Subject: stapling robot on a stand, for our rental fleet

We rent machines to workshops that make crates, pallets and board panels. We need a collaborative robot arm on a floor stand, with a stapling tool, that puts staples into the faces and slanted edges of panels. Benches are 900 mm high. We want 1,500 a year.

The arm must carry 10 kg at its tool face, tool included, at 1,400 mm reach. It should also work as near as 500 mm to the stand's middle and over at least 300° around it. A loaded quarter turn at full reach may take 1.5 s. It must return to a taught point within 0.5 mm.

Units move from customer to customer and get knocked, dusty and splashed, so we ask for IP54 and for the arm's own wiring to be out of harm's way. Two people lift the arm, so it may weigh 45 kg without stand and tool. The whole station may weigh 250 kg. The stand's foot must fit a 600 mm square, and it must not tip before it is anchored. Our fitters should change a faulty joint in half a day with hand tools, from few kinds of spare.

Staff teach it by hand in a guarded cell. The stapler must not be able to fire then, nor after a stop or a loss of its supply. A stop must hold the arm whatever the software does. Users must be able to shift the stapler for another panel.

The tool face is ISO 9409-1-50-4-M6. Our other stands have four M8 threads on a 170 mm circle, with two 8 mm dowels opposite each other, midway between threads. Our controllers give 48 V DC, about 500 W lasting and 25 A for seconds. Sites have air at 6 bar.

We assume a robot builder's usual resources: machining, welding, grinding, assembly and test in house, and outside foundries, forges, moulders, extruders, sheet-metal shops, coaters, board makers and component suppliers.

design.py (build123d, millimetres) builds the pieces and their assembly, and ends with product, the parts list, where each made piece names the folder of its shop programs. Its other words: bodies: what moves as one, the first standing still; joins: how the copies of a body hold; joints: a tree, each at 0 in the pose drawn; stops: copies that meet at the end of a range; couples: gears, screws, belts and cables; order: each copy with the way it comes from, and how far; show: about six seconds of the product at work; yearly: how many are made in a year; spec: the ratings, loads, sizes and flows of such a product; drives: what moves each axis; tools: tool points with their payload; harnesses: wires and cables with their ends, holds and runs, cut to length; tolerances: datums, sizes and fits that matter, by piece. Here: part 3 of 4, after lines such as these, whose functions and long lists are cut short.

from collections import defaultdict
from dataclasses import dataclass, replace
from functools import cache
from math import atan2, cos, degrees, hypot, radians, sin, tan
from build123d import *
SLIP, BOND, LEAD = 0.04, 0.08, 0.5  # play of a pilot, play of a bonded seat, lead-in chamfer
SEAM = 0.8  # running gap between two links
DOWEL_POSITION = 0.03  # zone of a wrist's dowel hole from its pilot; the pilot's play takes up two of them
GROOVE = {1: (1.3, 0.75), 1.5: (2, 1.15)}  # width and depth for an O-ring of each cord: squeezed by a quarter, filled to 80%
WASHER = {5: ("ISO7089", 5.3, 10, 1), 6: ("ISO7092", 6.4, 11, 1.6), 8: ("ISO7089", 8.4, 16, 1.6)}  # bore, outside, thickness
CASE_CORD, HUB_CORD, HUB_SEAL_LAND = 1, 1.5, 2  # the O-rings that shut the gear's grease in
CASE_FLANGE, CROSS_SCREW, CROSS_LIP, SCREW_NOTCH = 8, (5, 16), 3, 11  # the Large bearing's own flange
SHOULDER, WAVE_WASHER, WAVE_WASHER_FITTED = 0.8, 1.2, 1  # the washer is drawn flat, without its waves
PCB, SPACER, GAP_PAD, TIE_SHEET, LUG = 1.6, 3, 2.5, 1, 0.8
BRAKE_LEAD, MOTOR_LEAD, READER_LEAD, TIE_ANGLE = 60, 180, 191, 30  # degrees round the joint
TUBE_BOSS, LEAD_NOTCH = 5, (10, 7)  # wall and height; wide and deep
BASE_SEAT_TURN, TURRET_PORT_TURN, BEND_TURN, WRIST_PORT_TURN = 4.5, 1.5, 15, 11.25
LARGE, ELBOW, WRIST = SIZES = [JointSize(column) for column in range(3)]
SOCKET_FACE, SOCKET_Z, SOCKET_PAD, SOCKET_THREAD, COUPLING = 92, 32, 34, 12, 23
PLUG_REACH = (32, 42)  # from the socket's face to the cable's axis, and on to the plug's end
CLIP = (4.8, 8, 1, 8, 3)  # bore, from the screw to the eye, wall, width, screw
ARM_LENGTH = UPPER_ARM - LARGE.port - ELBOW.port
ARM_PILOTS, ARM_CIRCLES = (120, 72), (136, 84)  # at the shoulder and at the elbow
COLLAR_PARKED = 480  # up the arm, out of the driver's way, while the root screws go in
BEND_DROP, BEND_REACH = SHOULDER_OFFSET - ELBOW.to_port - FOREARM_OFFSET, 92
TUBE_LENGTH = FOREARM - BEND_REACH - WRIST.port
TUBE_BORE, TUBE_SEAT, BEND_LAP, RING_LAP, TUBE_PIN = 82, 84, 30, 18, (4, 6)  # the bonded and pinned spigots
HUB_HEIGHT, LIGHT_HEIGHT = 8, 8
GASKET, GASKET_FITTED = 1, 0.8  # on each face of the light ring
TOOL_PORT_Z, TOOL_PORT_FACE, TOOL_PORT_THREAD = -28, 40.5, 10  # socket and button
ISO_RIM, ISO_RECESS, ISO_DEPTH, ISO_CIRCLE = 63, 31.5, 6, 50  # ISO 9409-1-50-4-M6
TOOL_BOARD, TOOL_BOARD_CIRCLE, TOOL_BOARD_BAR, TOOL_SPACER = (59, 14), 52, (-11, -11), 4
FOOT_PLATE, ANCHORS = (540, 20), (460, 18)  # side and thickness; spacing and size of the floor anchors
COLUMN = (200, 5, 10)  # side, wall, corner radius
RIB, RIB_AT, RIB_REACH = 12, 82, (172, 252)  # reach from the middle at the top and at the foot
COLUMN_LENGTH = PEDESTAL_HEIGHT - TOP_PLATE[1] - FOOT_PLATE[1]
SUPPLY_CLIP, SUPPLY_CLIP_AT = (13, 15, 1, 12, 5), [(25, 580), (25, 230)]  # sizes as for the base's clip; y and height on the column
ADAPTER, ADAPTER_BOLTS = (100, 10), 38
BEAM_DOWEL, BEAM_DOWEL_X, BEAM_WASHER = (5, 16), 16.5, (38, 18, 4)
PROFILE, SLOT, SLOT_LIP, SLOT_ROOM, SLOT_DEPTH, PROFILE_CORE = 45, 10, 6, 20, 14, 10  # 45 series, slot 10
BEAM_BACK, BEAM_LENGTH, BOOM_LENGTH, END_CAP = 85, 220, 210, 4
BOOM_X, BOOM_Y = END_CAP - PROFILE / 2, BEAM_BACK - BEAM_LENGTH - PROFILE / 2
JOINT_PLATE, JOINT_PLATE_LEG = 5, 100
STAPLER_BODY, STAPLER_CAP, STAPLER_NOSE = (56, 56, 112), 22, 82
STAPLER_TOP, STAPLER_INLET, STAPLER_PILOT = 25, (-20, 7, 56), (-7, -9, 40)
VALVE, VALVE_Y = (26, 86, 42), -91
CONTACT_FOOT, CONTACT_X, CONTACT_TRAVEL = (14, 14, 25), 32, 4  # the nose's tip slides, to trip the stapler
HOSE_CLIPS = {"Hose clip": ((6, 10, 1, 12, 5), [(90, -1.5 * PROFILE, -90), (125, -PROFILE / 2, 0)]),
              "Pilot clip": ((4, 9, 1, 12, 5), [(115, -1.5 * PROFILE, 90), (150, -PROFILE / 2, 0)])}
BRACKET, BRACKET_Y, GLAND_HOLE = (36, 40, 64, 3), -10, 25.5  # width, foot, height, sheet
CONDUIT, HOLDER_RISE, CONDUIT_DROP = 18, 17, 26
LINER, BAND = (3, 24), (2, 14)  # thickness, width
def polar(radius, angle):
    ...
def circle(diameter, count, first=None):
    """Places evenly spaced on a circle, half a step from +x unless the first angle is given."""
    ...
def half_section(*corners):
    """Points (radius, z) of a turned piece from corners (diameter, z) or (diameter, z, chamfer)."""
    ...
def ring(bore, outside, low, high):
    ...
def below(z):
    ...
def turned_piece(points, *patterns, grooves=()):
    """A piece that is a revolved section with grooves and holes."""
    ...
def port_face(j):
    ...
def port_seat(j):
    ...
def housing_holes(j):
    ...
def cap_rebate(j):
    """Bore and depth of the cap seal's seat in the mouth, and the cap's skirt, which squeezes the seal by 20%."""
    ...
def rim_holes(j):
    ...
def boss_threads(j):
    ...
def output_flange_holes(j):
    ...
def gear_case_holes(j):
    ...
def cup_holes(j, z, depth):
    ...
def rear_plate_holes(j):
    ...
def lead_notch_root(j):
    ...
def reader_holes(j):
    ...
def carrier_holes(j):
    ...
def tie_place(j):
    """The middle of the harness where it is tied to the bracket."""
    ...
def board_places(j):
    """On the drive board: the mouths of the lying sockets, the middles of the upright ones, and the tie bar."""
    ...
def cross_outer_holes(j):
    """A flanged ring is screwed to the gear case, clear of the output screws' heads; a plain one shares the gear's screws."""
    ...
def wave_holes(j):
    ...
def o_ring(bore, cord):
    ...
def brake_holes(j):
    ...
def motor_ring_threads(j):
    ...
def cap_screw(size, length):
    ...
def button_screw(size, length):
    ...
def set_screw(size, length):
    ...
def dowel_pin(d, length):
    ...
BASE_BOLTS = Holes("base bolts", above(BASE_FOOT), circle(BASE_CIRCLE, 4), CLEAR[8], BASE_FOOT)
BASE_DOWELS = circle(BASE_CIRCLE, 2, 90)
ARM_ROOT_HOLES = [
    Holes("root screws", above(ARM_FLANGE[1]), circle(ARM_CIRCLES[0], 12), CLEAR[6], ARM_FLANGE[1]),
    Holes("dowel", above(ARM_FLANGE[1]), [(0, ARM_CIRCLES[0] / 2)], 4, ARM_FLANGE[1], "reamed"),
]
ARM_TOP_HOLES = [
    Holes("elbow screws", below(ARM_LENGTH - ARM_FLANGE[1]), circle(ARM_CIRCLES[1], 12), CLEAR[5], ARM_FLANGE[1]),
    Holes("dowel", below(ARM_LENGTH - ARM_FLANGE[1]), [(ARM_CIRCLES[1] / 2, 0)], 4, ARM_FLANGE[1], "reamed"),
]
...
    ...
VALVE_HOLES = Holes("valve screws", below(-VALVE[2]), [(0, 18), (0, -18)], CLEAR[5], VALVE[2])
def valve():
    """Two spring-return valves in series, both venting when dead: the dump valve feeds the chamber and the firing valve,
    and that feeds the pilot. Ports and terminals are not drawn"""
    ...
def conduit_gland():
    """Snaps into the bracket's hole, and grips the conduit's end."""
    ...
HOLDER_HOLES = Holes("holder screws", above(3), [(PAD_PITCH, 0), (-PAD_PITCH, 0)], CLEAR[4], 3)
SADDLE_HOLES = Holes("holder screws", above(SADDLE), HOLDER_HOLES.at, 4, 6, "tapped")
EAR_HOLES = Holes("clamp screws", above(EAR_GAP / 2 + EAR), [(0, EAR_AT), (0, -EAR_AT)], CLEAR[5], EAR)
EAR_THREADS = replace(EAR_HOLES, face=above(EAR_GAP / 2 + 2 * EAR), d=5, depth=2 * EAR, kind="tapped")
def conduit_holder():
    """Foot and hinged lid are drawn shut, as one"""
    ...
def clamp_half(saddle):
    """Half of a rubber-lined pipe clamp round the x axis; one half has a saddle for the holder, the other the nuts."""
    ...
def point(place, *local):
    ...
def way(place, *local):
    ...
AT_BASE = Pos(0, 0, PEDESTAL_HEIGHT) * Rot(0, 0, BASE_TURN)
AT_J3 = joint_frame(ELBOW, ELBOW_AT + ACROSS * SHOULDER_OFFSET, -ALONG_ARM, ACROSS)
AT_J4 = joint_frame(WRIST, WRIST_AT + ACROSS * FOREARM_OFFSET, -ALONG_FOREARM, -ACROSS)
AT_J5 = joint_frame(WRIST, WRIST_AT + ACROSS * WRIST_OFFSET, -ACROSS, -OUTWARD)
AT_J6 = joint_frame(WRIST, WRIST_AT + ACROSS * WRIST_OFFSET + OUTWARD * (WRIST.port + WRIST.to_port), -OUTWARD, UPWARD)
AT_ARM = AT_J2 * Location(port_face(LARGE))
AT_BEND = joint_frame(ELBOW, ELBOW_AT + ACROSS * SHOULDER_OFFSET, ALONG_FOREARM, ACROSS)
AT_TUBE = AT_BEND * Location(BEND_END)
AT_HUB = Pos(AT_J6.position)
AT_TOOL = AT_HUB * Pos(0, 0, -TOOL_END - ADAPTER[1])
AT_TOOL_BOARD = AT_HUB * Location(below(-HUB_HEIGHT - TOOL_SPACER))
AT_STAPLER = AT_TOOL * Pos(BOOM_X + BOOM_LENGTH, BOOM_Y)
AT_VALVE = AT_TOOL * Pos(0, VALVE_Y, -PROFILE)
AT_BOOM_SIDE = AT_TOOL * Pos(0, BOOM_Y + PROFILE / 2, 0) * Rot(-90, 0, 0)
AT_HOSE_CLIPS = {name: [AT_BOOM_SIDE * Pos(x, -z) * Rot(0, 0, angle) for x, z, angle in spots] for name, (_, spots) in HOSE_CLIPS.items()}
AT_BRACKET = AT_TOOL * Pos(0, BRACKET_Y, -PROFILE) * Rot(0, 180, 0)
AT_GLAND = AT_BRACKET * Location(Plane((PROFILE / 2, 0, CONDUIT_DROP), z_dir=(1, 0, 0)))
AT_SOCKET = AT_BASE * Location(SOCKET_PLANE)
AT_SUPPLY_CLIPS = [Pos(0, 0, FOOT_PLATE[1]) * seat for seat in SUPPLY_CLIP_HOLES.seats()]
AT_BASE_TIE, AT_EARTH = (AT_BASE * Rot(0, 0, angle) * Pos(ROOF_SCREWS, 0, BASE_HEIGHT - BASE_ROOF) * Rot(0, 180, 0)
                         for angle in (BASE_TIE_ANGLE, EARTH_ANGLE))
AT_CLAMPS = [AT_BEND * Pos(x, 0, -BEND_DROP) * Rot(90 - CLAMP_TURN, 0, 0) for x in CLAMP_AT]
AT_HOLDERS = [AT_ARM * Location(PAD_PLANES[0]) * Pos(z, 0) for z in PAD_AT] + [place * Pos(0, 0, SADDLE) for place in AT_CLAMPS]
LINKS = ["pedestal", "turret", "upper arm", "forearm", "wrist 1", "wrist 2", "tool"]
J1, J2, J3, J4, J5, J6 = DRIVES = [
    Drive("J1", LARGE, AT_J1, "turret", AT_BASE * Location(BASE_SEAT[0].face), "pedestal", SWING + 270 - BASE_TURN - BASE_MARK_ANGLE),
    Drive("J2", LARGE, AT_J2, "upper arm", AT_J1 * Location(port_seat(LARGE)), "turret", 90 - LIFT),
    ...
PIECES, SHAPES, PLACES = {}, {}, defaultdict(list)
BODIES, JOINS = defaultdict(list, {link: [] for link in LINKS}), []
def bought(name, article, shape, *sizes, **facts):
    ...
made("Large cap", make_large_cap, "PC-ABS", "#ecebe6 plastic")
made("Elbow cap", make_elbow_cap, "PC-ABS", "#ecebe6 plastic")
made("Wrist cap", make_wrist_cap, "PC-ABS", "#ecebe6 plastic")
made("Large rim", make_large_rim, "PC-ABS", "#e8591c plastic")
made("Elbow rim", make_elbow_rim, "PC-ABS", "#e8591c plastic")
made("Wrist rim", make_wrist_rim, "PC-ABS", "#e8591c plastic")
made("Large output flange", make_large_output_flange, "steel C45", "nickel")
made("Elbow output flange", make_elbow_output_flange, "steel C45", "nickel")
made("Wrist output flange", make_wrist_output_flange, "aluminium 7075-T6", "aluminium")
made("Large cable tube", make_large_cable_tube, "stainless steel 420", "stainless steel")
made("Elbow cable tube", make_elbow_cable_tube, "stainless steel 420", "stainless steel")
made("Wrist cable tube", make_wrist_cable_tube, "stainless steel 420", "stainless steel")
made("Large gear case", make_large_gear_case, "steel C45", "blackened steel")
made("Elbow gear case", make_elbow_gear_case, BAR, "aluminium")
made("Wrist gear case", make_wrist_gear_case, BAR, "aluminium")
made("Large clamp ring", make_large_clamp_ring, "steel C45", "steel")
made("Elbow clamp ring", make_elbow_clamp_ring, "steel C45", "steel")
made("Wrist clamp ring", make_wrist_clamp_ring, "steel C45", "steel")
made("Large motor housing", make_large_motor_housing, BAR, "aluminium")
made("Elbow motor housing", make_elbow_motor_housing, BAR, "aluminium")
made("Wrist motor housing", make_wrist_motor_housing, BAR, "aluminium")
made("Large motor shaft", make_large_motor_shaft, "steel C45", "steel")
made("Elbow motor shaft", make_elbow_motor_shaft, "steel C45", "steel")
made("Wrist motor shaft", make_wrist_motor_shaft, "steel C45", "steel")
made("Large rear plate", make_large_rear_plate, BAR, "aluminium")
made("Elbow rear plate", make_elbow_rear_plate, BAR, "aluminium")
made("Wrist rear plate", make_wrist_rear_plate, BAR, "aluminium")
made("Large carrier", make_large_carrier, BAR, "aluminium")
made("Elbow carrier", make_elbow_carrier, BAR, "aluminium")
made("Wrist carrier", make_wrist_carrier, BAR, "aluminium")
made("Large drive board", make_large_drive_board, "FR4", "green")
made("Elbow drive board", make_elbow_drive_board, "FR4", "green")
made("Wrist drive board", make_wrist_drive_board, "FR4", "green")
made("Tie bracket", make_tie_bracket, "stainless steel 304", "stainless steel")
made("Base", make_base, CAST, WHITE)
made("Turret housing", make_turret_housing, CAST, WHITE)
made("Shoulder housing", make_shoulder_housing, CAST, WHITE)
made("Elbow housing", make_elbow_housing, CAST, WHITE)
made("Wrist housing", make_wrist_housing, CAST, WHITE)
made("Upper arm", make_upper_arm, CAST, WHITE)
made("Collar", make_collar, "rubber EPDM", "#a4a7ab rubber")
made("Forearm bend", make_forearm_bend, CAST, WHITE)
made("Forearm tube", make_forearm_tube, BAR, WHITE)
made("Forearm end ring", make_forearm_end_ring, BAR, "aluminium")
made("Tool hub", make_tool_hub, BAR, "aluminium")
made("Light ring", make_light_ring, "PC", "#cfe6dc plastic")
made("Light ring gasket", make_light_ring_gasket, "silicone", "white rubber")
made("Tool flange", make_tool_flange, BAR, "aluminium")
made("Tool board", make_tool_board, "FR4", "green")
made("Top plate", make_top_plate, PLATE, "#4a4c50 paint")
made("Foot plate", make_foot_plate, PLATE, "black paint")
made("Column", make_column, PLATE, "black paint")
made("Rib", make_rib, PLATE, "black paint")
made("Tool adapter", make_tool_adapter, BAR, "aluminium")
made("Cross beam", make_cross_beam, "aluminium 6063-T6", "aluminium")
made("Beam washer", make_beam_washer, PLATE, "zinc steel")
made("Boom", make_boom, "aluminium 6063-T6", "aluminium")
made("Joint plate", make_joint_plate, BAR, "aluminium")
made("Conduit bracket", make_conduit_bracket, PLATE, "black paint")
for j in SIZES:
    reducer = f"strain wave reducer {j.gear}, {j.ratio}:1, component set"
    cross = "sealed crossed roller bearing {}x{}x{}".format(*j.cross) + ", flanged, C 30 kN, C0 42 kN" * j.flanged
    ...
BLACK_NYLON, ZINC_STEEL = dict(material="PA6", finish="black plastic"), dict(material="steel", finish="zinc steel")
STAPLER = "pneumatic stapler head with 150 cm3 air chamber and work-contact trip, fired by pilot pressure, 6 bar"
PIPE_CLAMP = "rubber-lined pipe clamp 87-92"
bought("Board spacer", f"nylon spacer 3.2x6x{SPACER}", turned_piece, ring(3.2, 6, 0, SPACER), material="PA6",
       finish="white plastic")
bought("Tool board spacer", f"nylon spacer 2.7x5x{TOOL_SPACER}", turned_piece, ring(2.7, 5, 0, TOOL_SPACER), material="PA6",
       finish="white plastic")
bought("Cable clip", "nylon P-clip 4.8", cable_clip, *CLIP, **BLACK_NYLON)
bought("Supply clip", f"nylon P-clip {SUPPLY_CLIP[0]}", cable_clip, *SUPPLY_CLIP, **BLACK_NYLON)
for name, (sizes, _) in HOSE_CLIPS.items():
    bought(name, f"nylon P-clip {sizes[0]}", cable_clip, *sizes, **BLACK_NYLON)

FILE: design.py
bought("Pad plug", "ISO4026 M4x5", set_screw, 4, 5)
for size, (standard, bore, outside, thick) in WASHER.items():
    bought(f"Washer M{size}", f"{standard} M{size}", turned_piece, ring(bore, outside, 0, thick), **ZINC_STEEL)
bought("Base socket", "M23 panel socket, 6 poles, 28 A", panel_part, 20, SOCKET_THREAD, (26, 0), (26, 4), (COUPLING, 4),
       (COUPLING, 14), (0, 14), material="brass", finish="nickel", grams=45,
       threads=[male(20, SOCKET_THREAD), {"male": True, "d": COUPLING, "pitch": 1, "from": [0, 0, 4], "to": [0, 0, 14]}])
bought("Base plug", "M23 angled plug, 6 poles, 28 A", base_plug, **BLACK_NYLON, grams=90,
       threads=[{"male": False, "d": COUPLING, "pitch": 1, "from": [0, 0, 4], "to": [0, 0, 14]}])
bought("Tool socket", "M12 panel socket, 8 poles, A-coded", panel_part, 12, TOOL_PORT_THREAD, (15, 0), (15, 2.5, LEAD), (12, 2.5),
       (12, 10, LEAD), (8.3, 10), (8.3, 1), (0, 1), material="brass", finish="black plastic", grams=12,
       threads=[male(12, TOOL_PORT_THREAD), {"male": True, "d": 12, "pitch": 1, "from": [0, 0, 2.5], "to": [0, 0, 10]}])
bought("Tool socket cap", "screw cap with seal for M12 panel socket, IP67", turned_piece,
       half_section((12, 2.5), (14.5, 2.5, LEAD), (14.5, 12, 1), (0, 12), (0, 10), (12, 10)), **BLACK_NYLON,
       threads=[{"male": False, "d": 12, "pitch": 1, "from": [0, 0, 2.5], "to": [0, 0, 10]}])
bought("Guiding button", "push button 12 mm, 24 V 0.1 A, IP65", panel_part, 12, TOOL_PORT_THREAD, (16.5, 0), (16.5, 2.5, 0.8),
       (11.5, 2.5), (11.5, 1.5), (9, 1.5), (9, 2.5, 0.3), (0, 2.5), material="stainless steel 304", finish="stainless steel", grams=9,
       threads=[male(12, TOOL_PORT_THREAD)])
bought("Stapler body", STAPLER, stapler_body, material="aluminium", finish="#b9b8b4 paint", grams=750,
       threads=STAPLER_THREADS[0].threads() + STAPLER_THREADS[1].threads())
bought("Stapler cap", STAPLER, stapler_cap, material="aluminium", finish="black paint", grams=120)
bought("Stapler nose", STAPLER, stapler_nose, material="steel", finish="blackened steel", grams=235)
bought("Stapler contact foot", STAPLER, contact_foot, material="steel", finish="blackened steel", grams=40)
bought("Stapler magazine", STAPLER, stapler_magazine, material="steel", finish="#7a6230 paint", grams=170,
       threads=STAPLER_THREADS[2].threads())
bought("Valve", "valve block G1/8 with 3/2 dump and firing valves, normally closed, and a pressure switch, 24 V 2 W", valve,
       material="aluminium", finish="black paint", grams=240)
bought("End cap", "end cap for profile 45x90", end_cap, **BLACK_NYLON)
bought("Conduit gland", "snap-in conduit gland, for conduit 18", conduit_gland, **BLACK_NYLON)
bought("Conduit holder", "conduit clip with lid, for conduit 18", conduit_holder, **BLACK_NYLON)
bought("Clamp liner", "EPDM liner for pipe clamp 87-92", turned_piece,
       ring(WRIST.shell, WRIST.shell + 2 * LINER[0], -LINER[1] / 2, LINER[1] / 2), material="rubber EPDM", finish="black rubber")
bought("Clamp saddle half", PIPE_CLAMP + ", saddle half", clamp_half, True, **ZINC_STEEL, threads=SADDLE_HOLES.threads())
bought("Clamp nut half", PIPE_CLAMP + ", nut half", clamp_half, False, **ZINC_STEEL, threads=EAR_THREADS.threads())
for size in (5, 8):
    bought(f"Slot nut M{size}", f"slot nut M{size} for slot 10", slot_nut, size, **ZINC_STEEL, threads=slot_nut_hole(size).threads())


# ================================================================ copies, in their order of assembly
def copy_of(piece, body, place):
    PLACES[piece].append(place)
    BODIES[body].append(name := f"{piece}-{len(PLACES[piece])}")
    return name


def put(copies, place=None, travel=0, **more):
    """A step: the copies come along the z axis of place, from above if travel is positive."""
    step = {"put": [copies] if isinstance(copies, str) else copies, **more}
    return step | ({"from": way(place, 0, 0, 1 if travel > 0 else -1), "travel": abs(travel)} if travel else {})


def group(name, steps, place, travel):
    return [{"group": name, "steps": steps}, put("@" + name, place, travel)]


def join(kind, first, second):
    JOINS.append([first, second, kind])
    return first


def screws(size, length, body, place, seats, travel=0, button=False, **more):
    """The step that drives a set of screws. Each has a locking patch, which also seals its thread."""
    name, article, shape = ("Button screw", "ISO7380 M{}x{} 10.9", button_screw) if button else ("Screw", "ISO4762 M{}x{} 12.9",
            cap_screw)
    piece = bought(f"{name} M{size}x{length}", article.format(size, length), shape, size, length)
    return put([copy_of(piece, body, place * seat) for seat in seats], place * seats[0], length + 5 + travel, **more)


def washered_screws(size, length, body, place, holes, travel, **more):
    """The steps that lay hard washers on a set of holes, and drive the screws through them."""
    washers = [copy_of(f"Washer M{size}", body, place * seat) for seat in holes.seats()]
    return [put(washers, place * holes.seats()[0], travel, **more),
            screws(size, length, body, place, holes.seats(WASHER[size][3]), travel, **more)]


def set_screws(length, body, place, patterns):
    """The steps that drive set screws down their threads, until their tips bear on what lies in the bore."""
    size = patterns[0].d
    piece = bought(f"Set screw M{size}x{length}", f"ISO4026 M{size}x{length}", set_screw, size, length)
    seats = [place * holes.seats(length + 0.2 - SLIP / 2 - holes.depth)[0] for holes in patterns]
    return [put(copy_of(piece, body, seat), seat, patterns[0].depth + 5) for seat in seats]


def dowel(d, length, body, place, into, sunk=None):
    """The step that presses a pin into the face at place, by half its length unless said."""
    pin = copy_of(bought(f"Dowel {d}x{length}", f"ISO2338 {d}x{length}", dowel_pin, d, length), body,
                  place * Pos(0, 0, -(sunk or length / 2)))
    return put(join("press", pin, into), place, length + 5)


def static_seal(bore, cord, body, place, z, travel):
    """The step that lays a greased O-ring in its groove, whose middle is at z."""
    piece = bought(f"O-ring {bore}x{cord}", f"ORING {bore}x{cord}", o_ring, bore, cord, material="rubber NBR", finish="black rubber")
    return put(copy_of(piece, body, place * Pos(0, 0, z)), place, travel)

def cartridge(drive, onto):
    """Builds a drive aside, and bolts it by its output flange to the copy onto."""
    j, at, out, part = drive.size, drive.place, drive.output_place, drive.part
    fixed, spinning, output = drive.body, f"{drive.name} rotor", drive.output_body
    for body, place, pieces in (
        (fixed, at, {"motor housing": 0, "lip seal": j.seal_z, "stator": j.stack_z, "wave washer": j.front_z - WAVE_WASHER,
                     "rear plate": 0, "brake": j.brake_z, "carrier": 0, "encoder reader": 0,
                     "circular spline": 0, "gear case": 0, "cross bearing outer ring": 0}),
        (spinning, at, {"motor shaft": 0, "rotor": j.stack_z, "tube seal": j.shaft_z, "wave generator": 0,
                        "retaining ring": j.brake_z, "brake disc": j.brake_z, "encoder shim": j.shim_z,
                        "motor encoder ring": j.ring_z}),
        (output, out, {"cross bearing inner ring": 0, "flexspline": 0, "clamp ring": j.gear_z + j.boss[1], "output flange": 0,
                       "cable tube": 0, "output encoder ring": j.ring_z}),
    ):
        part.update({name: copy_of(f"{j.name} {name}", body, place * Pos(0, 0, z)) for name, z in pieces.items()})
    front, rear, steady = ([copy_of(f"Bearing {kind[0]} {side} ring", body, at * Pos(0, 0, z))
                            for side, body in (("inner", turning), ("outer", fixed))]
                           for kind, z, turning in ((j.front, j.front_z, spinning), (j.rear, j.locating_z, spinning),
                                                    (j.steady, j.steady_z, output)))
    shaft, case, reach = part["motor shaft"], part["motor housing"], j.deck_z + 15
    join("press", front[0], shaft), join("press", rear[0], shaft), join("press", steady[1], part["carrier"])
    sunk, (wide, deep) = GROOVE[CASE_CORD][1] / 2, GROOVE[HUB_CORD]
    steps = [
        put(case),
        put(part["wave washer"], at, 60),
        put(front, at, 60),  # a sleeve backs its inner ring while the shaft is pressed in, so the lip seal comes later
        put(join("glue", part["stator"], case), at, 60),
        *group(f"{drive.name} rotor set", [put(shaft), put(join("glue", part["rotor"], shaft), at, 80)], at, 80),
        put(part["rear plate"], at, 40),
        screws(*j.plate_screw, fixed, at, rear_plate_holes(j)[0].seats()[1:3], 20),
        put(rear, at, 40),
        put(join("snap", part["retaining ring"], shaft), at, 30),
        put(join("press", part["lip seal"], case), at, -20),
        put(join("press", part["tube seal"], shaft), at, -10),
        put(part["wave generator"], at, -20),
        screws(*j.wave_screw, spinning, at, wave_holes(j).seats(), 10),
        put([part["brake"], part["brake disc"]], at, 30),
        screws(*j.brake_screw, fixed, at * Pos(0, 0, j.brake_z), brake_holes(j).seats()),
        # The shim is picked by gauging the preloaded shaft's shoulder and this drive's read heads from the carrier's seat.
        put(part["encoder shim"], at, 10),
        put(part["motor encoder ring"], at, 10),
        *set_screws(4, spinning, at * Pos(0, 0, j.ring_z), motor_ring_threads(j)),
        *group(f"{drive.name} spline", [
            put(part["circular spline"]),
            static_seal(j.spigot, CASE_CORD, fixed, at, j.motor_z - sunk, 10),
            static_seal(j.spigot, CASE_CORD, fixed, at, j.spline_z + sunk, -10)], at, -30),
        put(part["gear case"], at, -30),
        *([screws(*j.stack_screw, fixed, at, gear_case_holes(j)[0].seats(), 10)] if j.flanged else []),
        *group(f"{drive.name} output bearing", [
            put([part["cross bearing inner ring"], part["cross bearing outer ring"]]),
            static_seal(j.case[0], CASE_CORD, fixed, at, j.gear_z - sunk, 10),
            put(part["flexspline"], at, 20),
            put(part["clamp ring"], at, 50),
            screws(*j.cup_screw, output, out, cup_holes(j, j.gear_z + j.boss[1] + j.clamp_ring, 0).seats(), 40)], at, -60),
        screws(*(CROSS_SCREW if j.flanged else j.stack_screw), fixed, at, cross_outer_holes(j).seats(), 10),
        *group(f"{drive.name} flange", [
            put(part["output flange"]),
            static_seal(j.tube[1], HUB_CORD, output, out, wide / 2, 15),
            static_seal(j.hub_seal, HUB_CORD, output, out, j.cross_z - deep / 2, 10)], at, -20),
        screws(*j.hub_screw, output, out, replace(output_flange_holes(j)[1], face=below(-j.pilot[1])).seats()),
        *group(f"{drive.name} tube", [
            put(part["cable tube"]),
            put(join("glue", part["output encoder ring"], part["cable tube"]), at, -reach)], at, reach),
        *group(f"{drive.name} carrier", [
            put(part["carrier"]),
            put(steady, at, -35),
            put(part["encoder reader"], at, -35),
            screws(2, 4, fixed, at, reader_holes(j).seats(), 25)], at, 40),
        screws(*j.carrier_screw, fixed, at, carrier_holes(j)[0].seats()),
        # The tube is pushed up against its bearing and locked; loosened, it draws out again.
        # A feeler through the carrier's windows then proves both air gaps to within 0.1.
        *set_screws(TUBE_BOSS, output, out, boss_threads(j)),
    ]
    return [
        dowel(*j.dowel, output, out * Pos(j.output_circle / 2, 0), onto),
        *group(f"{drive.name} drive", steps, at, 30),
        screws(*j.output_screw, output, out, output_flange_holes(j)[0].seats(), reach),
    ]


def gap_seal(drive, shell):
    """Pressed into the housing before it meets its drive."""
    seal = copy_of(f"{drive.size.name} gap seal", drive.body, drive.place * Pos(0, 0, SEAM))
    return put(join("press", seal, shell), drive.place, -15)


def sealed_housing(drive, piece):
    """Slides a housing with its gap seal over a drive that stands already."""
    shell = copy_of(piece, drive.body, drive.place)
    return group(f"{drive.name} shell", [put(shell), gap_seal(drive, shell)], drive.place, 180)


def ledge_screws(drive):
    j = drive.size
    return screws(*j.ledge_screw, drive.body, drive.place, housing_holes(j)[0].seats(), j.end_z - j.floor_z)


def tie_bracket(drive):
    j = drive.size
    place = drive.place * Rot(0, 0, TIE_ANGLE) * Pos(j.post_circle / 2, 0, j.post_z)
    drive.part["tie bracket"] = copy_of("Tie bracket", drive.body, place)
    return [put(drive.part["tie bracket"], place, 60), screws(*j.plate_screw, drive.body, place, [Pos(0, 0, TIE_SHEET)], 50)]


def electronics(drive):
    j, at, part = drive.size, drive.place, drive.part
    posts, seat = carrier_holes(j)[1], at * Pos(0, 0, j.board_z)
    part["drive board"] = board = copy_of(f"{j.name} drive board", drive.body, seat)
    return [
        put(join("glue", copy_of(f"{j.name} gap pad", drive.body, at * Pos(*j.bridge, j.deck_z)), part["carrier"]), at, 40),
        put([copy_of("Board spacer", drive.body, at * post) for post in posts.seats()], at, 40),
        *group(f"{drive.name} board", [
            put(board), put(join("snap", copy_of(f"{j.name} board bushing", drive.body, seat), board), at, 20)], at, 40),
        screws(3, 10, drive.body, at, posts.seats(SPACER + PCB), 30),
    ]


def lid(drive):
    j = drive.size
    seat = drive.place * Pos(0, 0, j.end_z)
    seal = copy_of(f"{j.name} cap seal", drive.body, seat * Pos(0, 0, -cap_rebate(j)[1] / 2))
    return [
        *group(f"{drive.name} cap", [put(copy_of(f"{j.name} cap", drive.body, seat)), put(seal, seat, -10)], seat, 20),
        put(copy_of(f"{j.name} rim", drive.body, seat), seat, 20),
        screws(*j.rim_screw, drive.body, seat, rim_holes(j).seats(), button=j is not WRIST),
    ]


def pedestal_steps():
    """Fillet welds join plates, column and ribs."""
    floor = Pos(0, 0, FOOT_PLATE[1])
    foot, column = copy_of("Foot plate", "pedestal", Pos()), copy_of("Column", "pedestal", floor)
    top = copy_of("Top plate", "pedestal", floor * Pos(0, 0, COLUMN_LENGTH))
    ribs = [copy_of("Rib", "pedestal", floor * Rot(0, 0, angle) * Pos(COLUMN[0] / 2, side * RIB_AT + RIB / 2) * Rot(90, 0, 0))
            for angle in range(0, 360, 90) for side in (1, -1)]
    JOINS.extend([rib, other, "weld"] for rib in ribs for other in (foot, column, top))
    return [put(foot), put(join("weld", column, foot), floor, 30), put(join("weld", top, column), floor, 30),
            *[put(ribs[2 * k:2 * k + 2], Rot(0, 0, 90 * k) * Rot(0, 90, 0), 200) for k in range(4)],
            put([copy_of("Supply clip", "pedestal", place) for place in AT_SUPPLY_CLIPS], AT_SUPPLY_CLIPS[0], 20),
            screws(5, 12, "pedestal", Pos(), [place * Pos(0, 0, 2 * SUPPLY_CLIP[2]) for place in AT_SUPPLY_CLIPS])]


def base_steps():
    return [
        *[dowel(8, 20, "pedestal", AT_BASE * Pos(x, y), "Top plate-1", 13) for x, y in BASE_DOWELS],
        *group("base and socket", [
            put(copy_of("Base", "pedestal", AT_BASE)),
            put(copy_of("Base socket", "pedestal", AT_SOCKET), AT_SOCKET, 30),
            put(copy_of("Cable clip", "pedestal", AT_BASE_TIE), AT_BASE_TIE, 70),
            screws(3, 10, "pedestal", AT_BASE_TIE, [Pos(0, 0, 2 * CLIP[2])], 60),
            screws(4, 10, "pedestal", AT_EARTH, [Pos(0, 0, LUG)], 60)], AT_BASE, 30),
        *washered_screws(8, 30, "pedestal", AT_BASE, BASE_BOLTS, 70),
        put(copy_of("Base plug", "pedestal", AT_SOCKET), AT_SOCKET, 30),
        *cartridge(J1, "Base-1"),
        *sealed_housing(J1, "Turret housing"),
        ledge_screws(J1),
        *cartridge(J2, "Turret housing-1"),
        *sealed_housing(J2, "Shoulder housing"),
        ledge_screws(J2),
    ]


def upper_arm_steps():
    """The M6 are tightened to 9 N m (8.5 kN) and the M5 to 5.5 N m (6.2 kN): their washers press the casting with 140 and 115 MPa.
    The washers are captive. Each M5 goes down the tube on a holding bit, which a bush in the root leads to its hole."""
    arm, elbow, collar = copy_of("Upper arm", "upper arm", AT_ARM), copy_of("Elbow housing", "upper arm", AT_J3), copy_of("Collar",
            "upper arm", AT_ARM)
    unused = PAD_HOLES[0].seats(-LEAD)[1::3], PAD_HOLES[1].seats(-LEAD)  # plugs shut the threads that carry no holder
    return [
        dowel(4, 12, "upper arm", AT_ARM * Pos(0, ARM_CIRCLES[0] / 2), "Shoulder housing-1"),
        *group("arm and elbow", [
            put(arm),
            *[put([copy_of("Pad plug", "upper arm", AT_ARM * seat) for seat in seats], AT_ARM * seats[0], 10) for seats in unused],
            put(collar, AT_ARM, ARM_LENGTH + 10),  # loose until the root screws are in, then snapped home
            *group("elbow shell", [put(elbow), gap_seal(J3, elbow),
                                   dowel(4, 12, "upper arm", AT_J3 * Location(port_face(ELBOW)) * Pos(ARM_CIRCLES[1] / 2, 0),
                    elbow)], AT_ARM, 20),
            *washered_screws(5, 20, "upper arm", AT_ARM, ARM_TOP_HOLES[0], ARM_LENGTH)], AT_ARM, 20),
        *washered_screws(6, 20, "upper arm", AT_ARM, ARM_ROOT_HOLES[0], 10, aside={collar: way(AT_ARM, 0, 0, COLLAR_PARKED)}),
    ]


def forearm_steps():
    """Bend, tube and J4 housing are bonded and pinned into one spare part; both drives unbolt from it."""
    port = AT_J4 * Location(port_face(WRIST))
    bend, tube = copy_of("Forearm bend", "forearm", AT_BEND), copy_of("Forearm tube", "forearm", AT_TUBE)
    shell, end_ring = copy_of("Wrist housing", "forearm", AT_J4), copy_of("Forearm end ring", "forearm", port)
    steps = [
        put(bend),
        *cartridge(J3, bend),
        put(join("glue", tube, bend), AT_TUBE, 40),
        *group("J4 shell", [
            put(shell),
            gap_seal(J4, shell),
            dowel(*WRIST.dowel, "forearm", port * Pos(*END_RING_HOLES[1].at[0]), shell),
            put(join("glue", end_ring, tube), port, 20),
            screws(3, 25, "forearm", port, END_RING_HOLES[0].seats())], AT_TUBE, 40),
        *[dowel(*TUBE_PIN, "forearm", AT_TUBE * holes.seats()[0], into, TUBE_PIN[1])
          for holes, into in zip(TUBE_PINS, (bend, end_ring))],
    ]
    return [*group("forearm link", steps, AT_J3, -150), ledge_screws(J3)]


def wrist_steps():
    steps = []
    for drive, piece, place, onward in ((J4, "Wrist housing", AT_J5, [J5]), (J5, "Wrist housing", AT_J6, [J6]),
                                        (J6, "Tool hub", AT_HUB, [])):
        link = copy_of(piece, drive.output_body, place)
        aside = [put(link), *[gap_seal(housed, link) for housed in onward], *cartridge(drive, link)]
        steps += [*group(f"{drive.output_body} link", aside, drive.place, -110), ledge_screws(drive)]
    return steps


def tool_end_steps():
    posts = HUB_HOLES[1].at
    window = [("Light ring gasket", -HUB_HEIGHT - GASKET), ("Light ring", POST_END + GASKET_FITTED),
              ("Light ring gasket", POST_END)]
    return [
        put([copy_of("Tool board spacer", "tool", AT_TOOL_BOARD * Pos(x, y, -TOOL_SPACER)) for x, y in posts], AT_HUB, -20),
        put(copy_of("Tool board", "tool", AT_TOOL_BOARD), AT_HUB, -20),
        screws(2.5, 10, "tool", AT_TOOL_BOARD, [Pos(x, y, PCB) for x, y in posts], button=True),
        *[put(copy_of(piece, "tool", AT_HUB * Pos(0, 0, z)), AT_HUB, -20) for piece, z in window],
        *group("tool flange", [
            put(copy_of("Tool flange", "tool", AT_HUB)),
            *[put(copy_of(piece, "tool", AT_HUB * Location(face)), AT_HUB * Location(face), 20)
              for piece, face in (("Tool socket", SOCKET_PORT), ("Guiding button", BUTTON_PORT),
                                  ("Tool socket cap", SOCKET_PORT))]], AT_HUB, -30),
        screws(3, 30, "tool", AT_HUB, TOOL_SCREWS.seats(), 10),
    ]


def tool_steps():
    along_beam = AT_TOOL * Pos(0, BEAM_BACK, -PROFILE / 2) * Rot(90, 0, 0)
    along_boom = AT_TOOL * Location(Plane((BOOM_X, BOOM_Y, -PROFILE), (0, 1, 0), (1, 0, 0)))
    crosswise, bolt_seats = Rot(0, 0, 90), BEAM_HOLES.seats()
    beam_nuts = [copy_of("Slot nut M8", "tool", place * crosswise)
                 for place in (*[AT_TOOL * Pos(*at) for at in PLATE_SCREWS[:2]], AT_BRACKET)]
    valve_nuts = [copy_of("Slot nut M5", "tool", AT_VALVE * seat * crosswise) for seat in VALVE_HOLES.seats(-VALVE[2])]
    boom_nuts = [copy_of("Slot nut M8", "tool", AT_TOOL * Pos(*at)) for at in PLATE_SCREWS[2:] + STAPLER_SCREWS]
    clip_seats = [Pos(x, -z) for _, spots in HOSE_CLIPS.values() for x, z, _ in spots]
    clip_nuts = [copy_of("Slot nut M5", "tool", AT_BOOM_SIDE * seat) for seat in clip_seats]
    boom, bracket = copy_of("Boom", "tool", along_boom), copy_of("Conduit bracket", "tool", AT_BRACKET)
    frame_steps = [
        put(copy_of("Cross beam", "tool", along_beam)),
        put(beam_nuts + valve_nuts, along_beam, BEAM_LENGTH),
        put(boom, along_beam, 20),
        put(boom_nuts + clip_nuts, along_boom, BOOM_LENGTH + 10),
        put(join("press", copy_of("End cap", "tool", along_boom), boom), along_boom, -20),
        put(copy_of("Joint plate", "tool", AT_TOOL), AT_TOOL, 20),
        screws(8, 16, "tool", AT_TOOL, [Pos(x, y, JOINT_PLATE) for x, y in PLATE_SCREWS], button=True),
        *group("stapler", [
            put(copy_of("Stapler body", "tool", AT_STAPLER)),
            put(copy_of("Stapler cap", "tool", AT_STAPLER), AT_TOOL, 20),
            screws(5, 25, "tool", AT_STAPLER, STAPLER_CAP_HOLES.seats()),
            put([copy_of("Stapler nose", "tool", AT_STAPLER), copy_of("Stapler contact foot", "contact foot", AT_STAPLER)],
                AT_TOOL, -20),
            screws(5, 16, "tool", AT_STAPLER, STAPLER_NOSE_HOLES.seats(), 70),
            put(copy_of("Stapler magazine", "tool", AT_STAPLER), along_boom, -90),
            screws(5, 25, "tool", AT_STAPLER, MAGAZINE_HOLES.seats(), 30)], along_boom, BOOM_LENGTH),
        screws(8, 22, "tool", AT_TOOL, [Pos(x, y, JOINT_PLATE + 6) for x, y in STAPLER_SCREWS], button=True),
        put([copy_of(name, "tool", place) for name, places in AT_HOSE_CLIPS.items() for place in places], AT_BOOM_SIDE, 20),
        screws(5, 12, "tool", AT_BOOM_SIDE * Pos(0, 0, 2 * CLIP[2]), clip_seats),
        put(copy_of("Valve", "tool", AT_VALVE), AT_TOOL, -20),
        screws(5, 55, "tool", AT_VALVE, VALVE_HOLES.seats()),
        put(bracket, AT_TOOL, -20),
        screws(8, 16, "tool", AT_BRACKET, [Pos(0, 0, BRACKET[3])], 50, button=True),
        put(join("snap", copy_of("Conduit gland", "tool", AT_GLAND), bracket), AT_GLAND, 20),
    ]
    adapter = copy_of("Tool adapter", "tool", AT_TOOL)
    return [
        *group("adapter", [
            put(adapter),
            dowel(6, 12, "tool", AT_TOOL * Pos(ISO_CIRCLE / 2, 0, ADAPTER[1]), adapter, 7),
            *[dowel(*BEAM_DOWEL, "tool", AT_TOOL * seat, adapter, ADAPTER[1]) for seat in ADAPTER_HOLES[2].seats()]], AT_TOOL, -20),
        screws(6, 10, "tool", AT_TOOL, ADAPTER_HOLES[0].seats()),
        *group("stapling tool", frame_steps, AT_TOOL, -70),
        put([copy_of("Beam washer", "tool", along_beam * seat * crosswise) for seat in bolt_seats], AT_TOOL, -70),
        screws(8, 60, "tool", along_beam, BEAM_HOLES.seats(BEAM_WASHER[2]), 70),
    ]


def conduit_steps():
    steps = []
    for place in AT_CLAMPS:
        liner = copy_of("Clamp liner", "forearm", place * Rot(0, 90, 0))
        steps += [
            put(join("clamp", liner, "Forearm tube-1"),
                in_place="wound"),  # a strip laid round the tube, drawn as a ring
            put(join("clamp", copy_of("Clamp saddle half", "forearm", place), liner), place, 60),
            put(copy_of("Clamp nut half", "forearm", place * Rot(180, 0, 0)), place, -60),
            screws(5, 12, "forearm", place, EAR_HOLES.seats()),
        ]
    for place, body in zip(AT_HOLDERS, ("upper arm", "upper arm", "forearm", "forearm")):
        steps += [put(copy_of("Conduit holder", body, place), place, 20),
                  screws(4, 8, body, place, HOLDER_HOLES.seats(), 30, button=True)]
    return steps


# Flange sealant goes between the links' bolted faces and under the base.
ORDER = [
    *pedestal_steps(), *base_steps(), *upper_arm_steps(), *forearm_steps(), *wrist_steps(),
    *[step for fit in (tie_bracket, electronics) for drive in DRIVES for step in fit(drive)],
    *tool_end_steps(),
    *[step for drive in DRIVES for step in lid(drive)],
    *tool_steps(), *conduit_steps(),
]

# ================================================================ wiring: inside the arm
# Supply: 48 V DC, 10.5 A lasting and 25 A for seconds, through the M23 socket in the base and on from board to board.
# The controller holds the arm to these currents: a drive gives its lasting torque at full speed only for seconds.
# It is a box of its own and is left out, with its mains fuse, the 12 A breaker of the 48 V and the braking resistor.
# Fuses: wires and plugs bear the breaker's current as far as J3. The elbow and wrist boards fuse what they pass on,
# every drive board fuses its brake at 0.5 A, and the tool board its input and the tool socket's 24 V at 2 A each.
# Each drive board makes 12 V (0.2 A) for its gate drivers and 3.3 V (0.2 A) for logic and encoders.
# The tool board makes 24 V (1.5 A) and 3.3 V.
# Motors: a bridge of six transistors on each board, three leads to its socket J5.
# Brakes: two leads to J6; the board's switch Q7 opens them at 48 V, then pulses them at half of that.
# When they are to close, Q10 opens the coil's freewheel path, and a clamp diode ends its current within about 10 ms.
# Encoders: both rings are read over six leads at J7. Tool socket and guiding button: leads to J3 and J4 of the tool board.
# Stop: the button is wired to the controller, which halts the drives; its safety relay then drops the 24 V of the ENABLE wire
# and the 48 V. Without ENABLE, whatever the processors do, no upper transistor can turn on and Q8 breaks every brake's coil;
# the lower transistors short the windings.
# To free someone, the stop is reset and the arm is guided by hand, with the drives bearing its weight.
# With the controller dead, 48 V alone and the button under a cap stand in for Q8. The processor must also close Q7, and does so
# only with the windings shorted and under 10 degrees a second: the loaded arm sinks at about 0.15 m/s. It reports a stuck button.
# A battery-fed hand control, left out like the controller, plugs into the base in its place and gives 48 V, ENABLE and commands:
# while its button is held, one joint at a time turns slowly off the person.
# Earth: from the base socket to a screw in the base.
# Stapler: air at 6 bar and the valves' 24 V come from the cell through the conduit. The safety relay feeds the dump valve (ARM)
# only in automatic mode with the fence shut, so a stop or hand guiding vents the tool; a pressure switch (VENTED) proves it.
SUPPLY_AMPS, BRAKE_AMPS, TOOL_AMPS = 10.5, 0.25, 1.5
BOARD_PINS = {"GND": 1, "+48V": 2, "CAN_H": 1, "CAN_L": 2, "ENABLE": 3}  # of the power plug, and of the bus plug
SOCKET_PINS, SOCKET_CIRCLE = {"+48V": 1, "GND": 2, "PE": 3, "CAN_H": 4, "CAN_L": 5, "ENABLE": 6}, 9  # for both sides of the M23
ENCODER_NETS = ["+3V3", "GND", "CLOCK", "DATA", "SELECT_MOTOR", "SELECT_OUTPUT"]
TOOL_NETS = ["AI", "AO", "DI1", "DI0", "+24V_OUT", "DO1", "DO0", "GND"]
VALVE_NETS = ["0V", "ARM", "FIRE", "SWITCH_FEED", "VENTED"]
COLOURS = ["white", "brown", "green", "yellow", "grey", "pink", "blue", "red"]  # DIN 47100
EARTH_SCREW = "Screw M4x10-1"
UPRIGHT_PLUG = 8  # height of a signal plug above its board


def points(place, *local):
    return [point(place, *at) for at in local]


def end_on(copy, by, place, at, out, row=None, **more):
    return {"on": copy, "by": by, "at": point(place, *at), "out": way(place, *out), **({"row": way(place, *row)} if row else {}),
            **more}


@dataclass
class Station:
    """One end of a trunk section: its two plugs, its tie, the lengths and ways from tie to plugs, the way onward, its pins."""

    power: dict
    bus: dict
    tie: dict
    tails: tuple
    to_power: list
    to_bus: list
    onward: list
    pins: dict


def board_station(board, refs, tie, *ways, **more):
    return Station(*[{"board": board, "ref": ref, "after": board, "keyed": "by its length", **more} for ref in refs],
                   {"after": board} | tie, *ways, BOARD_PINS)


def centre_station(drive):
    """The wires rise through the cable tube, and are tied down on the board. In a wrist they get their plugs after threading."""
    j, at, board = drive.size, drive.place, drive.part["drive board"]
    spots, top = board_places(j), j.board_z + PCB
    (bar, _), (mouth, row), lying = spots["bar"], spots["centre power"], top + j.tube[0] / 8 + 0.6
    tie = {"tie": board, "at": point(at, bar, -bar, lying), "along": way(at, *polar(1, -45), 0)}
    swing = j.power_plug[2] + 2
    return board_station(board, ("J2", "J4"), tie, j.centre_tails,
                         points(at, (mouth + j.power_plug[1] + swing + 1, row + swing, lying + 0.5)),
                         points(at, (bar + swing / 2 + 2, -bar - swing / 2 - 2, top + UPRIGHT_PLUG),
                                (spots["centre bus"][0] - 1, spots["centre bus"][1] + 2.5, top + UPRIGHT_PLUG + 4)),
                         points(at, (0.3 * bar, -0.3 * bar, lying - 1.5), (0, 0, top - j.tube[0]), (0, 0, j.tube_z - 3)),
                         fitted_in_place=j is WRIST)


def side_station(drive):
    """The wires come in at the side port and rise through the board's notch; they are tied to the bracket before it is screwed in."""
    j, at = drive.size, drive.place
    (x, y, z), (bus_x, bus_y), top = tie_place(j), board_places(j)["side bus"], j.board_z + PCB
    tie = {"tie": drive.part["tie bracket"], "at": point(at, x, y, z), "along": way(at, 0, 0, 1), "after": drive.part["rear plate"]}
    return board_station(drive.part["drive board"], ("J1", "J3"), tie, j.side_tails, points(at, (x + 1.5, y - 1.5, top - 5)),
                         points(at, (x - 1, bus_y + 7, top), (bus_x + 3, bus_y + 2, top + UPRIGHT_PLUG + 4)),
                         points(at, (x + 3, 0.75 * y, z - 0.55 * (z - j.to_port) - 1),
                                (j.port - j.port_ring - 6, 0.1 * y, j.to_port)))


def socket_cups(*nets):
    """The solder cups of these nets behind the base socket."""
    places = circle(SOCKET_CIRCLE, len(SOCKET_PINS), 150)
    cups = {str(SOCKET_PINS[net]): Vector(*places[SOCKET_PINS[net] - 1], -SOCKET_THREAD) for net in nets}
    return end_on("Base socket-1", "solder", AT_SOCKET, sum(cups.values(), Vector()) / len(cups), (0, 0, -1),
                  pins={pin: point(AT_SOCKET, *cup) for pin, cup in cups.items()})


def base_station():
    solder = socket_cups("+48V", "GND"), socket_cups("CAN_H", "CAN_L", "ENABLE")
    tie = {"by": "Cable clip-1", "at": point(AT_BASE_TIE, CLIP[1], 0, CLIP[0] / 2 + CLIP[2]), "along": way(AT_BASE_TIE, 0, 1, 0),
           "after": "Cable clip-1"}
    return Station(*solder, tie, (95, 92), points(AT_BASE, (50, 22, 42), (62, 2, SOCKET_Z)),
                   points(AT_BASE, (50, 22, 45), (62, 2, SOCKET_Z + 4)), points(AT_BASE, (0, 50, 54), (-14, 26, 42), (-3, 4, 52)),
                   SOCKET_PINS)


def tool_station():
    at, (bar, _), high = AT_TOOL_BOARD, TOOL_BOARD_BAR, PCB + UPRIGHT_PLUG
    tie = {"tie": "Tool board-1", "at": point(at, bar, bar, PCB + 2), "along": way(at, *polar(1, 45), 0)}
    return board_station("Tool board-1", ("J1", "J2"), tie, (31, 31), points(at, (-17, -14, high - 1), (-19.5, -6, high + 7)),
                         points(at, (-13, -17, high - 1), (-4, -20.5, high + 5)), points(at, (-3, -3, PCB)))


def trunk(name, after, size, amps, length, first, last, between=(), plus="+48V", enable=True):
    """One section of the chain, laid while its link is still open, and tied with the joint at its zero mark.
    From joint to joint its fine-stranded wires lie loose, so that each twists alone, screened by the steel cable tube.
    The power pair and the bus pair are twisted only behind the ties and along the arms, where J3 adds 200 degrees a metre."""
    wires = [(net, "power", f"{size} flex PTFE {colour}", amps) for net, colour in (("GND", "black"), ("+48V", "red"))]
    wires += [(net, "bus", f"AWG26 flex PTFE {colour}", 0.05)
              for net, colour in [("CAN_H", "yellow"), ("CAN_L", "green")] + [("ENABLE", "white")] * enable]
    ends, runs = {}, [["tie in", length, *first.onward, *between, *last.onward[::-1], "tie out"]]
    for side, station in (("in", first), ("out", last)):
        ends |= {f"power {side}": station.power, f"bus {side}": station.bus}
        runs += [[f"tie {side}", station.tails[0], *station.to_power, f"power {side}"],
                 [f"tie {side}", station.tails[1], *station.to_bus, f"bus {side}"]]
    return {"name": name, "after": after, "ends": ends, "holds": {"tie in": first.tie, "tie out": last.tie},
            "runs": [{"via": run, "cover": "twisted"} if tail or between else run for tail, run in enumerate(runs)],
            "wires": [[plus if net == "+48V" else net, f"{plug} in.{first.pins[net]}", f"{plug} out.{last.pins[net]}", wire, current]
                      for net, plug, wire, current in wires]}


def leads(name, unit, board, ref, length, way_points, nets, size, colours, amps, after=None):
    """The wires that a bought unit comes with, and their plug on a board."""
    return {"name": name, "after": after or unit["on"],
            "ends": {"unit": unit, "plug": {"board": board, "ref": ref, "after": board}},
            "runs": [["unit", length, *way_points, "plug"]],
            "wires": [[net, f"unit.{pin}", f"plug.{pin}", f"{size} flex PTFE {colour}", amps]
                      for pin, (net, colour) in enumerate(zip(nets, colours), 1)]}


def drive_leads(drive):
    j, at, part = drive.size, drive.place, drive.part
    spots, top, board = board_places(j), j.board_z + PCB, part["drive board"]
    gap, over, notch = (j.body + j.mouth) / 4, top + UPRIGHT_PLUG + 3, (lead_notch_root(j) + j.slim / 2) / 2
    motor = end_on(part["stator"], "lead", at, (*polar(j.stator[1] / 2 - 1.5, MOTOR_LEAD), j.plate_z - LEAD_NOTCH[1] / 2),
                   (*polar(1, MOTOR_LEAD), 1), (0, 1, 0))
    brake = end_on(part["brake"], "lead", at, (*polar(j.brake[0] / 2, BRAKE_LEAD), j.shim_z - 4), (*polar(1, BRAKE_LEAD), 0),
                   (*polar(1, BRAKE_LEAD + 90), 0))
    reader = end_on(part["encoder reader"], "lead", at, (*polar(j.brake[0] / 2, READER_LEAD), j.reader_z + PCB / 2),
                    (*polar(1, READER_LEAD), 0), (0, 1, 0))
    return [
        leads(f"{drive.name} motor", motor, board, "J5", j.lead_lengths[0],
              points(at, (*polar(notch, MOTOR_LEAD), j.brake_z), (*polar(gap, MOTOR_LEAD - 24), top - 5)), "UVW",
              j.motor_wire, ("brown", "black", "grey"), j.motor[1]),
        leads(f"{drive.name} brake", brake, board, "J6", j.lead_lengths[1],
              points(at, (*polar(j.board[0] / 2 - 1, BRAKE_LEAD - 5), top - 1), (spots["brake"][0] + 4, spots["brake"][1], over)),
              ("BRAKE_FEED", "BRAKE"), "AWG26", ("red", "blue"), BRAKE_AMPS),
        leads(f"{drive.name} encoders", reader, board, "J7", j.lead_lengths[2],
              points(at, (-j.post_circle / 2 - 2, -3, top), (spots["encoder"][0] - 4, spots["encoder"][1], over)),
              ENCODER_NETS, "AWG28", COLOURS, 0.1),
    ]


def tool_leads(name, copy, face, ref, loop, nets, size, amps):
    """Long enough to be plugged in while the flange is held off."""
    unit = end_on(copy, "lead", AT_HUB * Location(face), (0, 0, -TOOL_PORT_THREAD), (0, 0, -1), (0, 1, 0))
    return leads(name, unit, "Tool board-1", ref, 75, points(AT_TOOL_BOARD, *loop), nets, size, COLOURS, amps, "Tool board-1")


def earth_wire():
    ends = {"socket": socket_cups("PE"), "lug": end_on(EARTH_SCREW, "ring M4", AT_EARTH, (0, 0, 0), (1, 0, 0), (0, 0, 1))}
    return {"name": "Earth", "after": EARTH_SCREW, "ends": ends,
            "runs": [["socket", 100, *points(AT_BASE, (45, -4, 30), (24, -12, 50)), "lug"]],
            "wires": [["PE", f"socket.{SOCKET_PINS['PE']}", "lug.1", "2.5 mm2 green-yellow"]]}


def robot_cable():
    """From the plug behind the base, over the pedestal's left edge, down between two ribs and on to the controller, which earths
    its screens."""
    plug = end_on("Base socket-1", "M23 6", AT_SOCKET, (PLUG_REACH[1], 0, PLUG_REACH[0]), (1, 0, 0), drawn="Base plug-1")
    hanging = [[0, 145, 1028], [-85, 105, 1026], [-165, 50, 1020], [-205, 40, 950], [-208, 40, 860], [-150, 40, 730]]
    leaving = [[-126, 40, 175], [-180, 40, 95], [-270, 40, 50], [-380, 40, 14]]
    bore, reach, wall, *_ = SUPPLY_CLIP
    holds = {f"supply clip {k}": {"by": f"Supply clip-{k}", "at": point(place, reach, 0, bore / 2 + wall),
                                  "along": way(place, 0, 1, 0)} for k, place in enumerate(AT_SUPPLY_CLIPS, 1)}
    cores = [("+48V", "red", SUPPLY_AMPS), ("GND", "black", SUPPLY_AMPS), ("PE", "green-yellow", 0),
             ("CAN_H", "yellow 0.25 mm2", 0.05), ("CAN_L", "green 0.25 mm2", 0.05), ("ENABLE", "white 0.5 mm2", 0.05)]
    return {"name": "Robot cable", "ends": {"plug": plug, "controller": {"by": "open", "at": [-480, 40, 7], "out": [1, 0, 0]}},
            "holds": holds,
            "runs": [["plug", 728, *hanging, "supply clip 1", 351, "supply clip 2", 500, *leaving, "controller"]],
            "cables": [{"kind": "3x2.5 screened black hybrid cable, with a screened twisted pair and a signal core", "d": 13,
                        "from": "plug", "to": "controller",
                        "cores": [[net, *[str(SOCKET_PINS[net])] * 2, colour, amps] for net, colour, amps in cores]}]}

def dress_pack():
    """Air hose and valve cable in a corrugated conduit, with a loop at shoulder, elbow and wrist."""
    holds = {f"holder {k}": {"by": f"Conduit holder-{k}", "at": point(place, 0, 0, HOLDER_RISE), "along": way(place, 1, 0, 0)}
             for k, place in enumerate(AT_HOLDERS, 1)}
    holds["gland"] = {"by": "Conduit gland-1", "at": point(AT_GLAND, 0, 0, 6), "along": way(AT_GLAND, 0, 0, 1)}
    ends = {"cell": {"by": "open", "at": [380, 350, 10], "out": [0, 1, 0]},
            "air": end_on("Valve-1", "fitting", AT_VALVE, (8, VALVE[1] / 2, -20), (0, 1, 0)),
            "coil": end_on("Valve-1", "screw", AT_VALVE, (8, VALVE[1] / 2, -34), (0, 1, 0))}
    shoulder = [[480, 750, 10], [260, 1000, 10], [-20, 820, 15], [-110, 480, 200], [-160, 290, 600], [-182, 208, 1005],
                [-165, 190, 1095], [-125, 185, 1180], [-60, 185, 1275], [20, 192, 1335]]
    elbow = [[330, 228, 1620], [370, 285, 1685], [450, 320, 1730], [525, 285, 1742], [560, 195, 1715],
             [600, 135, 1692]]
    wrist = [[850, 132, 1598], [910, 170, 1545], [915, 235, 1460], [865, 290, 1380], [830, 310, 1280], [850, 310, 1185],
             [920, 285, 1165], [995, 255, 1215], [1065, 241, 1260]]
    loops = ["cell", 3050, *shoulder, "holder 1", 285, "holder 2", 535, *elbow, "holder 3", 161, "holder 4", 900, *wrist, "gland"]
    return {"name": "Dress pack", "ends": ends, "holds": holds,
            "runs": [{"via": loops, "cover": "conduit 13"}, ["gland", 61, "air"], ["gland", 58, "coil"]],
            "cables": [{"kind": "PU hose 6x4", "d": 6, "from": "cell", "to": "air"},
                       {"kind": "5x0.25 robot cable", "d": 5.2, "from": "cell", "to": "coil",
                        "cores": [[net, str(pin), str(pin), colour, 0.2]
                                  for pin, (net, colour) in enumerate(zip(VALVE_NETS, COLOURS), 1)]}]}


def stapler_hoses():
    """The black hose charges the chamber, and pressure in the white one fires it: a hose that is cut or pulled off disarms it."""
    ends = {"supply": end_on("Valve-1", "fitting", AT_VALVE, (VALVE[0] / 2, 8, -20), (1, 0, 0)),
            "valve": end_on("Valve-1", "fitting", AT_VALVE, (VALVE[0] / 2, -8, -20), (1, 0, 0)),
            "chamber": end_on("Stapler body-1", "fitting", AT_STAPLER, STAPLER_INLET, (0, 0, 1)),
            "pilot": end_on("Stapler body-1", "fitting", AT_STAPLER, STAPLER_PILOT, (0, 0, 1))}
    holds = {}
    for name, ((bore, reach, wall, *_), _) in HOSE_CLIPS.items():
        for k, place in enumerate(AT_HOSE_CLIPS[name], 1):
            holds[f"{name.lower()} {k}"] = {"by": f"{name}-{k}", "at": point(place, reach, 0, bore / 2 + wall),
                                            "along": way(place, 0, 1, 0)}
    runs = [["supply", 100, "hose clip 1", 65, "hose clip 2", 160, point(AT_TOOL, 150, -136, 84), "chamber"],
            ["valve", 115, "pilot clip 1", 80, "pilot clip 2", 125, *points(AT_TOOL, (159, -134, 45), (172, -150, 68)), "pilot"]]
    return {"name": "Stapler hoses", "ends": ends, "holds": holds, "runs": runs,
            "cables": [{"kind": "black PU hose 6x4", "d": 6, "from": "supply", "to": "chamber"},
                       {"kind": "white PU hose 4x2.5", "d": 4, "from": "valve", "to": "pilot"}]}


THROUGH_FOREARM = points(AT_BEND, (12, 0, -BEND_DROP + 20), (BEND_REACH, 0, -BEND_DROP)) + points(AT_TUBE, (0, 0, TUBE_LENGTH - 30))
THROUGH_ARM = points(AT_ARM, (0, 0, 30), (0, 0, ARM_LENGTH - 30))
FUSED = "+48V_OUT>+48V"  # from behind one board's fuse to the next board's rail
HARNESSES = [
    trunk("Base to J1", "Cable clip-1", "AWG14", SUPPLY_AMPS, 325, base_station(), centre_station(J1)),
    trunk("J1 to J2", "@J2 drive", "AWG14", LARGE.trunk_amps, 285, side_station(J1), centre_station(J2)),
    trunk("J2 to J3", "@arm and elbow", "AWG16", LARGE.trunk_amps, 705, side_station(J2), side_station(J3), THROUGH_ARM),
    trunk("J3 to J4", "@J3 drive", "AWG20", ELBOW.trunk_amps, 790, centre_station(J3), side_station(J4), THROUGH_FOREARM, FUSED),
    trunk("J4 to J5", "@J4 drive", "AWG20", WRIST.trunk_amps, 171, centre_station(J4), side_station(J5), plus=FUSED),
    trunk("J5 to J6", "@J5 drive", "AWG20", WRIST.trunk_amps, 171, centre_station(J5), side_station(J6), plus=FUSED),
    trunk("J6 to tool", "@J6 drive", "AWG22", 0.9, 151, centre_station(J6), tool_station(), plus="+48V_OUT>+48V_IN", enable=False),
    *[harness for drive in DRIVES for harness in drive_leads(drive)],
    tool_leads("Tool socket", "Tool socket-1", SOCKET_PORT, "J3", [(-6, 22, 19), (-17, 15, 20), (-12, 3, 21), (-2, 6, 20)],
               TOOL_NETS, "AWG26", TOOL_AMPS),
    tool_leads("Guiding button", "Guiding button-1", BUTTON_PORT, "J4", [(23, -6, 19), (16, -17, 20), (4, -12, 20), (10, -2, 18)],
               ("BUTTON", "GND"), "AWG28", 0.01),
    earth_wire(), robot_cable(), dress_pack(), stapler_hoses(),
]

# ================================================================ motion
def joints(drive):
    """The axis and its rotor. The controller limits the range, and keeps the links off each other and off the pedestal."""
    on, moves = sorted((drive.body, drive.output_body), key=LINKS.index)
    hinge = {"type": "hinge", "axis": way(drive.place, 0, 0, 1)}
    return [
        {"name": drive.name, "on": on, "moves": moves, "at": point(drive.place, 0, 0, drive.size.cross_z), **hinge,
         "range": [-drive.travel - drive.angle, drive.travel - drive.angle]},
        {"name": f"{drive.name} rotor", "on": drive.body, "moves": f"{drive.name} rotor",
         "at": point(drive.place, 0, 0, drive.size.stack_z), **hinge},
    ]


def gearing(drive):
    """Seen from the housing, the flexspline turns against the wave generator."""
    housing_moves = LINKS.index(drive.body) > LINKS.index(drive.output_body)
    return {"follows": f"{drive.name} rotor", "drive": drive.name, "ratio": drive.size.ratio * (1 if housing_moves else -1),
            "between": [drive.part["wave generator"], drive.part["flexspline"]], "unit": True}


def move(seconds, swing, shoulder, elbow, tilt=0, spin=0):
    return {"move": {"J1": swing, "J2": shoulder, "J3": elbow, "J4": shoulder + elbow, "J5": tilt, "J6": spin}, "seconds": seconds}


def staple(seconds, *pose, **more):
    return [move(seconds, *pose, **more),
            {"move": {"contact": CONTACT_TRAVEL}, "seconds": 0.1}, {"move": {"contact": 0}, "seconds": 0.1}]


CONTACT = {"name": "contact", "type": "slide", "on": "tool", "moves": "contact foot", "axis": way(AT_STAPLER, 0, 0, 1),
           "at": point(AT_STAPLER, CONTACT_X, 0, STAPLER_BOTTOM - STAPLER_NOSE + CONTACT_FOOT[2] / 2), "range": [0, CONTACT_TRAVEL],
           "holds_by": "load"}


# ================================================================ tolerances
def wrist_register(face, dowel_angle=0, spigot=False):
    """A bolted face of the wrist. Its dowel hole is placed from the pilot, which is a spigot on the face or a bore in it."""
    place, pilot = Location(face) * Rot(0, 0, dowel_angle), WRIST.pilot[0] - WRIST.pilot_play * spigot
    seat, skin = point(place, 0, WRIST.output_circle / 2, 0), point(place, 0, pilot / 2, 1 if spigot else -1)
    hole = point(place, WRIST.output_circle / 2, 0, -2)
    return {"datums": [seat, skin, hole],
            "features": [{"at": skin, "size": "h7" if spigot else "H8"}, {"at": hole, "size": "H7", "position": DOWEL_POSITION}]}


TOLERANCES = {
    "Wrist housing": wrist_register(port_seat(WRIST)),
    "Tool hub": wrist_register(Plane.XY, HUB_TURN),
    "Wrist output flange": wrist_register(below(0), spigot=True),
    "Forearm end ring": wrist_register(below(0), -WRIST_PORT_TURN, spigot=True),
}


def placed(piece):
    shape = SHAPES[piece]()
    return [place * shape for place in PLACES[piece]]


if __name__ == "__main__":
    assembly = Compound(children=[
        *placed("Large cap"),  # Large cap
        *placed("Elbow cap"),  # Elbow cap
        *placed("Wrist cap"),  # Wrist cap
        *placed("Large rim"),  # Large rim
        *placed("Elbow rim"),  # Elbow rim
        *placed("Wrist rim"),  # Wrist rim
        *placed("Large output flange"),  # Large output flange
        *placed("Elbow output flange"),  # Elbow output flange
        *placed("Wrist output flange"),  # Wrist output flange
        *placed("Large cable tube"),  # Large cable tube
        *placed("Elbow cable tube"),  # Elbow cable tube
        *placed("Wrist cable tube"),  # Wrist cable tube
        *placed("Large gear case"),  # Large gear case
        *placed("Elbow gear case"),  # Elbow gear case
        *placed("Wrist gear case"),  # Wrist gear case
        *placed("Large clamp ring"),  # Large clamp ring
        *placed("Elbow clamp ring"),  # Elbow clamp ring
        *placed("Wrist clamp ring"),  # Wrist clamp ring
        *placed("Large motor housing"),  # Large motor housing
        *placed("Elbow motor housing"),  # Elbow motor housing
        *placed("Wrist motor housing"),  # Wrist motor housing
        *placed("Large motor shaft"),  # Large motor shaft
        *placed("Elbow motor shaft"),  # Elbow motor shaft
        *placed("Wrist motor shaft"),  # Wrist motor shaft
        *placed("Large rear plate"),  # Large rear plate
        *placed("Elbow rear plate"),  # Elbow rear plate
        *placed("Wrist rear plate"),  # Wrist rear plate
        *placed("Large carrier"),  # Large carrier
        *placed("Elbow carrier"),  # Elbow carrier
        *placed("Wrist carrier"),  # Wrist carrier
        *placed("Large drive board"),  # Large drive board
        *placed("Elbow drive board"),  # Elbow drive board
        *placed("Wrist drive board"),  # Wrist drive board
        *placed("Tie bracket"),  # Tie bracket
        *placed("Base"),  # Base
        *placed("Turret housing"),  # Turret housing
        *placed("Shoulder housing"),  # Shoulder housing
        *placed("Elbow housing"),  # Elbow housing
        *placed("Wrist housing"),  # Wrist housing
        *placed("Upper arm"),  # Upper arm
        *placed("Collar"),  # Collar
        *placed("Forearm bend"),  # Forearm bend
        *placed("Forearm tube"),  # Forearm tube
        *placed("Forearm end ring"),  # Forearm end ring
        *placed("Tool hub"),  # Tool hub
        *placed("Light ring"),  # Light ring
        *placed("Light ring gasket"),  # Light ring gasket
        *placed("Tool flange"),  # Tool flange
        *placed("Tool board"),  # Tool board
        *placed("Top plate"),  # Top plate
        *placed("Foot plate"),  # Foot plate
        *placed("Column"),  # Column
        *placed("Rib"),  # Rib
        *placed("Tool adapter"),  # Tool adapter
        *placed("Cross beam"),  # Cross beam
        *placed("Beam washer"),  # Beam washer
        *placed("Boom"),  # Boom
        *placed("Joint plate"),  # Joint plate
        *placed("Conduit bracket"),  # Conduit bracket
        *placed("Large cross bearing inner ring"),  # Large cross bearing inner ring
        *placed("Large cross bearing outer ring"),  # Large cross bearing outer ring
        *placed("Large flexspline"),  # Large flexspline
        *placed("Large circular spline"),  # Large circular spline
